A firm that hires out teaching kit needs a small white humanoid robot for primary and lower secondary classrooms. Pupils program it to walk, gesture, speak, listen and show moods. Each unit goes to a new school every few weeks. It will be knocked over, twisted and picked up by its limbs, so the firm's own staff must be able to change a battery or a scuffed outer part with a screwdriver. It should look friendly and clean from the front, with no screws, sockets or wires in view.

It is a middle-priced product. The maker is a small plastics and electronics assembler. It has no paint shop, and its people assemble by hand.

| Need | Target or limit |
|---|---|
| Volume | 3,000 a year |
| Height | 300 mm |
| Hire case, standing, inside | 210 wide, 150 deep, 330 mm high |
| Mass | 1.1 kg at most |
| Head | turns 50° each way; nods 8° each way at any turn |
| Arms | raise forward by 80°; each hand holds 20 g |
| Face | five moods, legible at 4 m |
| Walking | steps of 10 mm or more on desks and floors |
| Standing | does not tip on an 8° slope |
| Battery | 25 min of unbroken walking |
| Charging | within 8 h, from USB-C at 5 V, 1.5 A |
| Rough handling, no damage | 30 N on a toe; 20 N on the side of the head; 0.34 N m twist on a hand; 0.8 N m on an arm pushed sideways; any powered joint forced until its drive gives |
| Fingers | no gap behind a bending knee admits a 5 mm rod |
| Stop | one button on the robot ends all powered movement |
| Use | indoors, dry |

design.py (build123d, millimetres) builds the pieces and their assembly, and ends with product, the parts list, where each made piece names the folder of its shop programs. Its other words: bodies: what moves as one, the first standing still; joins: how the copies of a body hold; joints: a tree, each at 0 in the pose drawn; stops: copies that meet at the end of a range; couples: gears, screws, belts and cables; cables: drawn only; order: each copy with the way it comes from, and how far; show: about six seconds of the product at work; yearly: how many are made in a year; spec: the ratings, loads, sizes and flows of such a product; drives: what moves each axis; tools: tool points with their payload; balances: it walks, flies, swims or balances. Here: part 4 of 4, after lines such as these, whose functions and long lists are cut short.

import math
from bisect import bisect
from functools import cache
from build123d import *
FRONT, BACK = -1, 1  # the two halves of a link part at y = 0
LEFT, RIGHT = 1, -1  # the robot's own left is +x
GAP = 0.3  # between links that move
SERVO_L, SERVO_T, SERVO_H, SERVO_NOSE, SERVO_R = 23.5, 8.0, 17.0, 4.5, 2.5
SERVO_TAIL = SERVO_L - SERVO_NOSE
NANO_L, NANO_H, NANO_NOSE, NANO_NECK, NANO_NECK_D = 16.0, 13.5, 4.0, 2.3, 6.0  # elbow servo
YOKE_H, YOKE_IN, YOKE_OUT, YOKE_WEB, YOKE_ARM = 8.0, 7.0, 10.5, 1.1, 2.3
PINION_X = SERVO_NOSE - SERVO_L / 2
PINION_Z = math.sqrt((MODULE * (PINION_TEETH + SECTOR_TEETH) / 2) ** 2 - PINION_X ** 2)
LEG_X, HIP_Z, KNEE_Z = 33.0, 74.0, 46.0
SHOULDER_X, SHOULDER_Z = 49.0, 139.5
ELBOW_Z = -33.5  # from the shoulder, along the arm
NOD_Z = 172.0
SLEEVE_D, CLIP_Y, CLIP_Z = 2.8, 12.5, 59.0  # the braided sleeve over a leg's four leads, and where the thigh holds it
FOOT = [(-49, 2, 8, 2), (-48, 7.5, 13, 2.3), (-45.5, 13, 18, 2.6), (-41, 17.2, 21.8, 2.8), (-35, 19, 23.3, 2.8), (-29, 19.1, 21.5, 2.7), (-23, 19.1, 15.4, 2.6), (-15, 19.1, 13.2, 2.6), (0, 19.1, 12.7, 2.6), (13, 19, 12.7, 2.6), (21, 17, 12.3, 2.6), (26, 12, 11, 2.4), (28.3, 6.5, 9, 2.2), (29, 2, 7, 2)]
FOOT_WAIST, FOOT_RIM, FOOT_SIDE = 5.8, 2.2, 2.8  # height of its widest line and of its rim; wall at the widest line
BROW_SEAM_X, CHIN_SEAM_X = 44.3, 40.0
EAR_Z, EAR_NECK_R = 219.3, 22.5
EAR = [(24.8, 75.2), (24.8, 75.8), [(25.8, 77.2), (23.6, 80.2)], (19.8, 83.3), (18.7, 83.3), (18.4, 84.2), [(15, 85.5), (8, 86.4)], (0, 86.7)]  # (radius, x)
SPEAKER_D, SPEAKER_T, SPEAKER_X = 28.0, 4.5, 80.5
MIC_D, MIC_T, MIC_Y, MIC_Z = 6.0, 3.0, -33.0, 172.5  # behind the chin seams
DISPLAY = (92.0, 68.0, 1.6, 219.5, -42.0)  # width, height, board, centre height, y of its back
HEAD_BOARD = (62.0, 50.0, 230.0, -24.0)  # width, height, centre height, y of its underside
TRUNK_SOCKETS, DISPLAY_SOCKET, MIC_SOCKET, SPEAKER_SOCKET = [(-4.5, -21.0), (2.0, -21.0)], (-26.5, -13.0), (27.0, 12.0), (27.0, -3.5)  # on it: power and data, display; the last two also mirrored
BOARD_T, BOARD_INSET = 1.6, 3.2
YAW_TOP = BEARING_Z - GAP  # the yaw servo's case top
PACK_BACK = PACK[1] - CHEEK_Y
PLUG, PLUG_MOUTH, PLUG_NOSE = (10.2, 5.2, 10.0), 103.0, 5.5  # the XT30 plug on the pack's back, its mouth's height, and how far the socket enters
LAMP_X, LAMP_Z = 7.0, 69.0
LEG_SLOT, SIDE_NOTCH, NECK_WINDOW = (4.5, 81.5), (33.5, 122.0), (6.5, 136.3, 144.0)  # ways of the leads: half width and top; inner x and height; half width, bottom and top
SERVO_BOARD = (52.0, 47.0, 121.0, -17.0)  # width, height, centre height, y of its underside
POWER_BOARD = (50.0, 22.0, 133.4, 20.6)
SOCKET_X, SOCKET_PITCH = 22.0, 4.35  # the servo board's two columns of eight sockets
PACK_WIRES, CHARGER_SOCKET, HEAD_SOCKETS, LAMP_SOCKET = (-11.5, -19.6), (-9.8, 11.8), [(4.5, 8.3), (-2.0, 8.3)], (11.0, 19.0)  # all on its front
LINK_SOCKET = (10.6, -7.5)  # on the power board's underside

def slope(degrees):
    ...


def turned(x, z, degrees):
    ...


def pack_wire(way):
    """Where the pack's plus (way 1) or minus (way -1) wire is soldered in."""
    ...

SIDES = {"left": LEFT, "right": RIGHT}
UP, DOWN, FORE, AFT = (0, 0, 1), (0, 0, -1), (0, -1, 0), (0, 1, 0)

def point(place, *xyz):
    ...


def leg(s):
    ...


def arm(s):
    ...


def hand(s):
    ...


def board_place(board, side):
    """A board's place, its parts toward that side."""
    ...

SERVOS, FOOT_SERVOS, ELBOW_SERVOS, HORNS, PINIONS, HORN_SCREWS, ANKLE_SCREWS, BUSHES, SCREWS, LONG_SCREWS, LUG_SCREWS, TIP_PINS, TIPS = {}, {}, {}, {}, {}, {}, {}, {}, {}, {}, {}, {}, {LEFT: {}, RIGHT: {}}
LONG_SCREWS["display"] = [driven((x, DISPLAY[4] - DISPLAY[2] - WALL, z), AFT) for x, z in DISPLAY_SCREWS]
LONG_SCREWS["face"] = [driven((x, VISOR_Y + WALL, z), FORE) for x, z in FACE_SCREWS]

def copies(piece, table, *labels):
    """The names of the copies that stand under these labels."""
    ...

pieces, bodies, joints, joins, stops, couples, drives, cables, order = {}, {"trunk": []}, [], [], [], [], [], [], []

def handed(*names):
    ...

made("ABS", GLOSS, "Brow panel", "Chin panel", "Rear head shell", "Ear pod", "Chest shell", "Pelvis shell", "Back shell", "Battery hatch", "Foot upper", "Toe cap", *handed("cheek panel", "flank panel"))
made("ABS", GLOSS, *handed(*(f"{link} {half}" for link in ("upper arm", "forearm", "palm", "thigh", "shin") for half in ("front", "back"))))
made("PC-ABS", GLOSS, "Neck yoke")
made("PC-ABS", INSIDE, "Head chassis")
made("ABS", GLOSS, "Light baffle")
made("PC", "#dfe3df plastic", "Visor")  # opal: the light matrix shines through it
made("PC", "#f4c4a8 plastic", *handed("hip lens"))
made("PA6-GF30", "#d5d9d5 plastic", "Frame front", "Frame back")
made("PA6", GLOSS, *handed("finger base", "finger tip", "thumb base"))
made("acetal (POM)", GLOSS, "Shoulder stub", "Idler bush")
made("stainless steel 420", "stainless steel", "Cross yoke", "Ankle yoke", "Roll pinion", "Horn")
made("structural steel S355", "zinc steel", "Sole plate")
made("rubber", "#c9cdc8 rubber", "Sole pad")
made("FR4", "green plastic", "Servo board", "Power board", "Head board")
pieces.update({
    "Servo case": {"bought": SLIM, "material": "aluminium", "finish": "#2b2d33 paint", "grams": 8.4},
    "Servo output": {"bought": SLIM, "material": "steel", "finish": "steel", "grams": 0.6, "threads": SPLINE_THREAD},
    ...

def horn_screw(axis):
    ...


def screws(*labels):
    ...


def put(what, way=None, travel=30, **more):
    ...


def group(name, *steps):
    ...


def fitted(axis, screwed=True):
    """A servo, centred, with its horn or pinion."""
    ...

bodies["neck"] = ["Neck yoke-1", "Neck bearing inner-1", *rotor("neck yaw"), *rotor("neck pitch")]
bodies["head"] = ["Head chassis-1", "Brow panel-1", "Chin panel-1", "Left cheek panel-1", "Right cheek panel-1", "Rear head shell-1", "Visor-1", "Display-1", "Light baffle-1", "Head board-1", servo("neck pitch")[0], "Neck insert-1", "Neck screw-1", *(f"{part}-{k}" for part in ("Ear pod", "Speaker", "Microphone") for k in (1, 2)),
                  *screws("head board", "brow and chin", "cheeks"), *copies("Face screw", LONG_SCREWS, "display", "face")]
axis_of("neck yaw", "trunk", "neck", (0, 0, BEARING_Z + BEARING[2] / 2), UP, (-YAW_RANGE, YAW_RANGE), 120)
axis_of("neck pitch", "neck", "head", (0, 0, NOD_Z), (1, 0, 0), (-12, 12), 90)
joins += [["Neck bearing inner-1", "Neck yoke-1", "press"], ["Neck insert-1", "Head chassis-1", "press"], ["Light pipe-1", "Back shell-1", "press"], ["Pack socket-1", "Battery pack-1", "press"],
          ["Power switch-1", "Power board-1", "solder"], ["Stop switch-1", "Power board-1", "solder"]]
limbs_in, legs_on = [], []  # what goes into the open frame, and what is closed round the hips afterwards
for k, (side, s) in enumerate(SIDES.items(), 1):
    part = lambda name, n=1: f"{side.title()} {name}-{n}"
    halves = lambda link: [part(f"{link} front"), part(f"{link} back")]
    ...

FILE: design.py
order += [
    fitted("neck yaw", False), fitted("neck pitch", False),
    group("neck", put("Neck yoke-1"), put(["Neck bearing inner-1", "Neck bearing outer-1"], DOWN, 10), put("@neck yaw servo", DOWN, 10), put(horn_screw("neck yaw"), UP)),
    group("head core", put("Head chassis-1"), put("Neck insert-1", (1, 0, 0), 10), put("@neck pitch servo", AFT), put("Display-1", FORE), put("Light baffle-1", FORE), put(copies("Face screw", LONG_SCREWS, "display"), FORE), put("Head board-1", AFT), put(screws("head board"), AFT)),
    group("chin", put("Chin panel-1"), put(["Microphone-1", "Microphone-2"], AFT, 40)),
    *(group(f"{side} ear", put(f"Ear pod-{k}"), put(f"Speaker-{k}", (-s, 0, 0), 20)) for k, (side, s) in enumerate(SIDES.items(), 1)),
    group("power", put("Power board-1"), put(["Power switch-1", "Stop switch-1"], AFT, 10)),
    group("back", put("Back shell-1"), put("Light pipe-1", FORE, 15)),
    put("Frame back-1"), *limbs_in, put("@neck", FORE, 50), put("Frame front-1", FORE, 40), put(screws("frame"), AFT), *legs_on,
    put("Servo board-1", FORE), put(screws("servo board"), FORE), put("@power", AFT), put(screws("power board"), AFT),
    put("@head core", UP), put(horn_screw("neck pitch"), (-1, 0, 0), 15), put("Neck screw-1", (1, 0, 0), 15),
    put("Visor-1", FORE, 40), put("Brow panel-1", FORE, 70), put("@chin", FORE, 70), put(copies("Face screw", LONG_SCREWS, "face"), AFT, 40), put("Rear head shell-1", AFT, 60), put(screws("brow and chin"), AFT, 50),
    put("@left ear", FORE, 90), put("@right ear", FORE, 90), put(["Left cheek panel-1", "Right cheek panel-1"], FORE, 70), put(screws("cheeks"), AFT, 50),
    *(put(f"{name}-1", FORE, 50) for name in ("Pelvis shell", "Chest shell", *handed("flank panel"))), put(screws("panels"), AFT, 60),
    put("@back", AFT, 50), put(screws("back"), AFT), put("Battery pack-1", AFT, 55), put("Pack socket-1", path=[[0, 0, -PLUG_NOSE - 0.5], [0, 20, 0]]), put(["Pack pad-1", "Pack pad-2"], AFT), put("Battery hatch-1", AFT), put(screws("hatch"), AFT),
]


# Rails. Pack: 7.4 V 3000 mAh, 20 A, by its XT30 plug and two 18 AWG wires to a 20 A fuse on the servo board. Its own board reads its thermistor and balances its cells.
# The power board charges it at 0.8 A from USB-C, through the charger lead and a 1.5 A resettable fuse; the charge lamp is lit until it is full.
# Servo rail: 7.4 V, 5 A walking, 16 A with all sixteen at stall, behind a MOSFET with a soft start. Each socket and its lead has a 1.1 A resettable fuse.
# System rail: 7.4 V 1.4 A, switched by the power switch through a MOSFET. It feeds the lamps, the servo board's 3.3 V and, by a 2 A resettable fuse and the neck harness, the head board.
# All at once that is 17.4 A. A charge lasts half an hour of unbroken walking, or a lesson of mixed use.
# Each servo has its own driver and potentiometer, starts limp, and reports angle, load and temperature on the bus in its lead. Blocked for 2 s or too hot, it lets go.
# The motion controller on the servo board drives the bus, reads the inertial sensor, the stop switch (charger lead) and the pack's voltage, and talks to the head in the neck harness.
# The servo rail is on only while it holds RUN high and the stop switch is out. After a stop, a fall or a reset it waits for a new command, reads each angle, and ramps from there.
# It limits axes in pairs, so that no shells meet: the nod to 10 degrees beyond 20 of yaw, and to 9 beyond 40; an ankle's roll to 20 less 0.7 of its pitch;
# a hip's pitch to 30 less 0.9 of its outward roll, and forward to 30 less three times its inward roll. It keeps the feet apart, and the hands off head and thighs.
# At 6.8 V the face warns; at 6.5 V the robot stands still on straight legs, before the pack's own cut-off.
# Head board: 5 V for the display (display lead, limited to 0.9 A, and throttled if the limiter grows hot) and the two amplifiers (speaker leads); 3.3 V for the controller, and a quiet 3.3 V for the microphones (microphone leads).

def cable(d, finish, *runs, bend=0):
    """A cable along runs (body, corner, corner, ...), its corners rounded to that bend, or to five diameters, where there is room."""
    corners = [(body, Vector(p)) for body, *points in runs for p in points]
    legs = [b - a for (_, a), (_, b) in zip(corners, corners[1:])]
    wanted = [0, *((bend or 5 * d) * slope(a.get_angle(b) / 2) for a, b in zip(legs, legs[1:])), 0]
    share = [min(1, (leg.length - 0.3) / (a + b)) for leg, a, b in zip(legs, wanted, wanted[1:])]
    through = [(*corners[0], legs[0])]
    for k, (body, at) in enumerate(corners[1:-1], 1):
        a, b, back = legs[k - 1].normalized(), legs[k].normalized(), wanted[k] * min(share[k - 1:k + 1])
        middle = [(body, at + (b - a).normalized() * back * slope(a.get_angle(b) / 4), a + b)] * (a.get_angle(b) > 45)
        through += [(body, at - a * back, a), *middle, (body, at + b * back, b)]
    through.append((*corners[-1], legs[-1]))
    cables.append({"d": d, "finish": finish, "through": [[body, [round(v, 3) for v in at], [round(v, 4) for v in way.normalized()]] for body, at, way in through]})


def wires(d, apart, colours, *runs):
    """A lead of several wires, side by side along the vector apart."""
    for k, colour in enumerate(colours):
        shift = Vector(apart) * (k - (len(colours) - 1) / 2)
        cable(d, f"{colour} rubber", *((body, *(Vector(p) + shift for p in points)) for body, *points in runs))


def plugged(board, side, at, rise):
    """The last two corners of a lead that comes straight down into a board's socket; on its underside if the rise is negative."""
    face = BOARD_T if rise > 0 else 0
    return [point(board_place(board, side), *at, face + z) for z in (rise, 0)]


def servo_socket(s, k):
    """Socket k of a column, counted from below."""
    return s * SOCKET_X, (k - 3.5) * SOCKET_PITCH


def servo_lead(s, k, *runs, bend=0):
    cable(1, "#d9772b rubber", *runs, ("trunk", *plugged(SERVO_BOARD, FRONT, servo_socket(s, k), 8.4)), bend=bend)


def sleeved(s, k=None):
    """The way of a leg's sleeve: from the thigh's clip, in a slack bow behind the hip, and through the frame's slot. With k, that of one of the four leads in it."""
    way = [Vector(s * x, y, z) for x, y, z in ((LEG_X, CLIP_Y, CLIP_Z - 1), (LEG_X, CLIP_Y + 0.5, 62), (23, 15.6, 71.5), (1.6, 30, 72), (2.9, 2, 74.5), (2.9, -16.5, 74.5), (4.5, -17.5, 87), (13, -19.5, 92))]
    if k is not None:
        ahead = [b - a for a, b in zip(way[:1] + way, way[1:] + way[-1:])]
        way = [Plane(at, x_dir=s * to.cross(Vector(s, -1, 1)), z_dir=to).from_local_coords(turned(0.75, 0, 90 * s * k)) for at, to in zip(way, ahead)]
    return [("left thigh" if s == LEFT else "right thigh", *way[:2]), ("trunk", *way[2:])]


for side, s in SIDES.items():
    on = lambda frame, *points: [point(frame, s * x, y, z) for x, y, z in points]
    lane, heel = lambda k: 1.15 * (1 - k), YOKE_IN - GAP if s == RIGHT else SERVO_H - YOKE_IN + GAP
    behind_knee = lambda k: [(f"{side} shin", *on(leg(s), (lane(k), 9.6, 40.7))), (f"{side} thigh", *on(leg(s), (lane(k), 9.6, 53.5)))]
    side_notch = lambda k: on(Pos(), (35.2, -6, SIDE_NOTCH[1] + 1.2 * (k - 6)), (35.2, -16, SIDE_NOTCH[1] + 1.2 * (k - 6)), (24, -27, SIDE_NOTCH[1] + 1.2 * (k - 6)))
    leg_leads = [
        [(f"{side} foot", *on(leg(s), (6.6, heel, 7.2), (6.6, 14.2, 7.2))), (f"{side} shin", *on(leg(s), (6.6, 14.2, 25.5), (3, 19.5, 27.5), (-3.5, 17, 32), (lane(0), 10.3, 34))), *behind_knee(0)],  # ankle roll, with a slack bow in the calf
        [(f"{side} shin", *on(leg(s), (lane(1), SERVO_T / 2, 33), (lane(1), 10.5, 33))), *behind_knee(1)],  # ankle pitch
        [(f"{side} shin", *on(leg(s), (lane(2), -17, KNEE_Z - SERVO_T / 2), (lane(2), -15, 35.5), (lane(2), -5, 40.7))), *behind_knee(2)],  # knee
        [(f"{side} thigh", *on(leg(s), (2.8, SERVO_T / 2, 55.7), (2.2, CLIP_Y - 2, 55.7)))],  # hip pitch
    ]
    cable(SLEEVE_D, "#d5d9d5 rubber", *sleeved(s))
    for k, runs in enumerate(leg_leads):
        servo_lead(s, k, *runs, *sleeved(s, k), bend=5 * SLEEVE_D)
    servo_lead(s, 4, ("trunk", *on(Pos(), (LEG_X + PINION_X - SERVO_TAIL, 0, HIP_Z + PINION_Z), (2.5, 0, HIP_Z + PINION_Z), (2.6, -4, 79), (2.6, -14.4, 78.6), (6.5, -14, 93), (9, -26, 98))))  # hip roll
    servo_lead(s, 5, ("trunk", *on(Pos(), (18, 0, SHOULDER_Z - SERVO_TAIL), (18.4, 0, 117.3), (29, 0, 117.4)), *side_notch(5)))  # shoulder
    servo_lead(s, 6, (f"{side} upper arm", *on(arm(s), (-4.3, 2, ELBOW_Z + NANO_L - NANO_NOSE), (-4.3, 2.5, -15), (-3.5, 3.1, -7.5), (-7.5, 3.6, -0.5))),
               ("trunk", *on(Pos(), (36.3, 7.5, 137), (36.4, 7.5, 126), (29.5, 6, 120), (29.5, -1, 129)), *side_notch(6)))  # elbow, with a slack loop for the shoulder
    for way, colour in ((1, "red"), (-1, "black")):
        pin = s * (1.25 - 0.625 * way)
        cable(0.6, f"{colour} rubber", ("trunk", (s * (LAMP_X - 4), 0, LAMP_Z + 1.25 * way), (s * 0.6, -0.8, LAMP_Z + 1.25 * way), (1.8 + pin / 1.8, -9, LAMP_Z + way), (3 + pin / 1.8, -22, 71), (3.5 + pin / 1.8, -27, 82), (7.5 + pin, -29, 89),
                                        *plugged(SERVO_BOARD, FRONT, (LAMP_SOCKET[0] + pin, LAMP_SOCKET[1]), 8)))
    wires(0.6, (0.9, 0.6, 0.9), ("red", "black"), ("head", *on(Pos(), (CHIN_SEAM_X, MIC_Y, MIC_Z), (CHIN_SEAM_X, -22, MIC_Z + 1), (42, -12, 240)), *plugged(HEAD_BOARD, BACK, (-s * MIC_SOCKET[0], MIC_SOCKET[1]), 10)))
    wires(0.8, (0, 0, 1.25), ("red", "black"), ("head", *on(Pos(), (SPEAKER_X - SPEAKER_T, 0, EAR_Z), (55, -2, EAR_Z)), *plugged(HEAD_BOARD, BACK, (-s * SPEAKER_SOCKET[0], SPEAKER_SOCKET[1]), 12)))
    plug_y, pad = PACK_BACK + PLUG[1] / 2, pack_wire(s)
    cable(2.3, "red rubber" if s == LEFT else "black rubber",
          ("trunk", (2.5 * s, plug_y, PLUG_MOUTH - 7), (1.5 * s, plug_y, 85), (0, 18 - s, 77.5 + 1.4 * s), (0, -25.5 + s, 76 + 1.25 * s), (pad[0] + 1, -33, 91), *plugged(SERVO_BOARD, FRONT, pad, 13)))  # from the pack's socket
servo_lead(LEFT, 7, ("trunk", (1.5, 16.5, YAW_TOP - SERVO_H), (1.5, 16.5, SIDE_NOTCH[1]), (35.2, 15, SIDE_NOTCH[1]), (35.2, 8, 123.2), (35.2, -16, 123.2), (25.5, -26, 123.6)))  # neck yaw
servo_lead(RIGHT, 7, ("head", (-0.6, -11, NOD_Z - SERVO_T / 2), (-1.5, -13, 162)), ("neck", (-3.6, -6.4, 156), (-3.6, -6.2, 146)), ("trunk", (-3.6, -6.4, 139.5), (-4.5, -25, 139.5)))  # neck pitch
for top, low, x, colours in zip(TRUNK_SOCKETS, HEAD_SOCKETS, (2, -1.8), (("black", "black", "red", "red"), ("white", "yellow"))):  # neck harness: power and data, each with plugs that pass the hub
    wires(0.9, (1.25, 0, 0), colours, ("head", *plugged(HEAD_BOARD, BACK, top, 34)[::-1], (x, 12, 174)), ("neck", (x, 12, 160), (x, -6.4, 160), (x, -6.2, 146)),
          ("trunk", (x, -6.4, 139.5), (x, -27, 139.5), *plugged(SERVO_BOARD, FRONT, low, 9.5)))
cable(1, "grey rubber", ("trunk", point(board_place(POWER_BOARD, BACK), *LINK_SOCKET, -1), (-1.5, 18.8, 126), (-1.5, 16, 119), (-17, 15, SIDE_NOTCH[1]), (-35.2, 15, SIDE_NOTCH[1]), (-35.2, 8, 123.2), (-35.2, -16, 123.2), (-24, -28.5, 124.5),
                         *plugged(SERVO_BOARD, FRONT, CHARGER_SOCKET, 11.5)))  # charger lead, four wires
wires(0.8, (0, 0, 1.25), ("red", "white", "black"), ("head", (0, DISPLAY[4] + 6, DISPLAY[3] + 11.5), (0, -32, DISPLAY[3] + 11.5), (38, -32, 217), (38, -13, 217), *plugged(HEAD_BOARD, BACK, DISPLAY_SOCKET, 9)))  # display lead


def pace(side, sway, lean, behind, hip, knee, ankle, roll):
    """The hips sway and the body leans toward the standing leg, which trails by behind; its sole stays flat. The other angles are those of the leg on this side."""
    stance = "right" if side == "left" else "left"
    return {f"{stance} hip roll": -sway, f"{stance} ankle roll": sway + lean, f"{stance} hip pitch": -behind, f"{stance} knee": 0, f"{stance} ankle pitch": behind,
            f"{side} hip roll": sway, f"{side} ankle roll": roll, f"{side} hip pitch": hip, f"{side} knee": knee, f"{side} ankle pitch": ankle}


def swing_arms(degrees):
    return {"right shoulder pitch": degrees, "left shoulder pitch": -degrees}


# The soles' inner edges lie 17.5 from the middle, further than the hips can sway. So the moving foot stays on the floor and pushes off with its toe
# until the centre of mass is over the other sole; it is then carried 9 clear, and set down 15 ahead. The standing hip holds 0.25 N m at most.
STEPS = [
    (0.9, pace("left", 5, 10, 3, 12, 18, -10, -13)),  # push off
    (0.5, {**pace("left", 5, 12, 2, 18, 19, -1, -6), **swing_arms(12)}),  # lift
    (0.5, {**pace("left", 5, 9, 1, 14, 2, 6, -10), **swing_arms(25)}),  # heel down
    (0.5, pace("left", 0, 0, 8, 8, 0, -8, 0)),  # both soles flat
    (0.9, {**pace("right", 4, 10, 2, -9, 4, -4, -13), **swing_arms(10)}),  # push off
    (0.5, {**pace("right", 5, 12, 2, 18, 19, -1, -6), **swing_arms(-10)}),  # lift
    (0.4, pace("right", 2, 11, 4, 12, 14, -10, -10)),  # toe down
    (0.8, {**pace("right", 0, 0, 0, 0, 0, 0, 0), **swing_arms(0)}),
]

# What a child does to it: a driven joint forced until its servo gives, a hand twisted against its stop, and a knock of 30 N
LOADS = [{"joint": d["joint"], "newton_metres": d["peak"]} for d in drives if not d["joint"].startswith("right")]
LOADS += [{"joint": "left wrist", "newton_metres": 0.34}, {"joint": "left shoulder roll", "newton_metres": 0.8},
          {"on": "Toe cap-1", "newtons": 30, "way": list(AFT), "at": [LEG_X, FOOT[0][0], FOOT_WAIST]}, {"on": "Ear pod-1", "newtons": 20, "way": [-1, 0, 0], "at": [EAR[-1][1], 0, EAR_Z]}]

product = {
    "name": "Classroom robot",
    "yearly": 3000,
    "pieces": pieces,
    "bodies": bodies,
    "joins": joins,
    "joints": joints,
    "stops": stops,
    "couples": couples,
    "drives": drives,
    "cables": cables,
    "order": order,
    "balances": True,
    "tools": [{"on": f"{side.title()} palm front-1", "at": point(hand(s), -5 * s, 0, -20), "payload_kg": 0.02} for side, s in SIDES.items()],
    "show": [
        {"light": True, "seconds": 0.2},
        {"move": {"neck yaw": -35, "right shoulder pitch": 50, "right elbow": 45, "neck pitch": -8}, "seconds": 0.6},
        {"move": {"neck yaw": 35, "right shoulder pitch": 0, "right elbow": 0, "left shoulder pitch": 50, "left elbow": 45, "neck pitch": 10}, "seconds": 0.9},
        {"move": {"neck yaw": 0, "left shoulder pitch": 0, "left elbow": 0, "neck pitch": 0}, "seconds": 0.6},
        *({"move": move, "seconds": seconds} for seconds, move in STEPS),
    ],
    "spec": {"grams": 990, "size": [183, 134, 300], "volts": 7.4, "loads": LOADS},
}
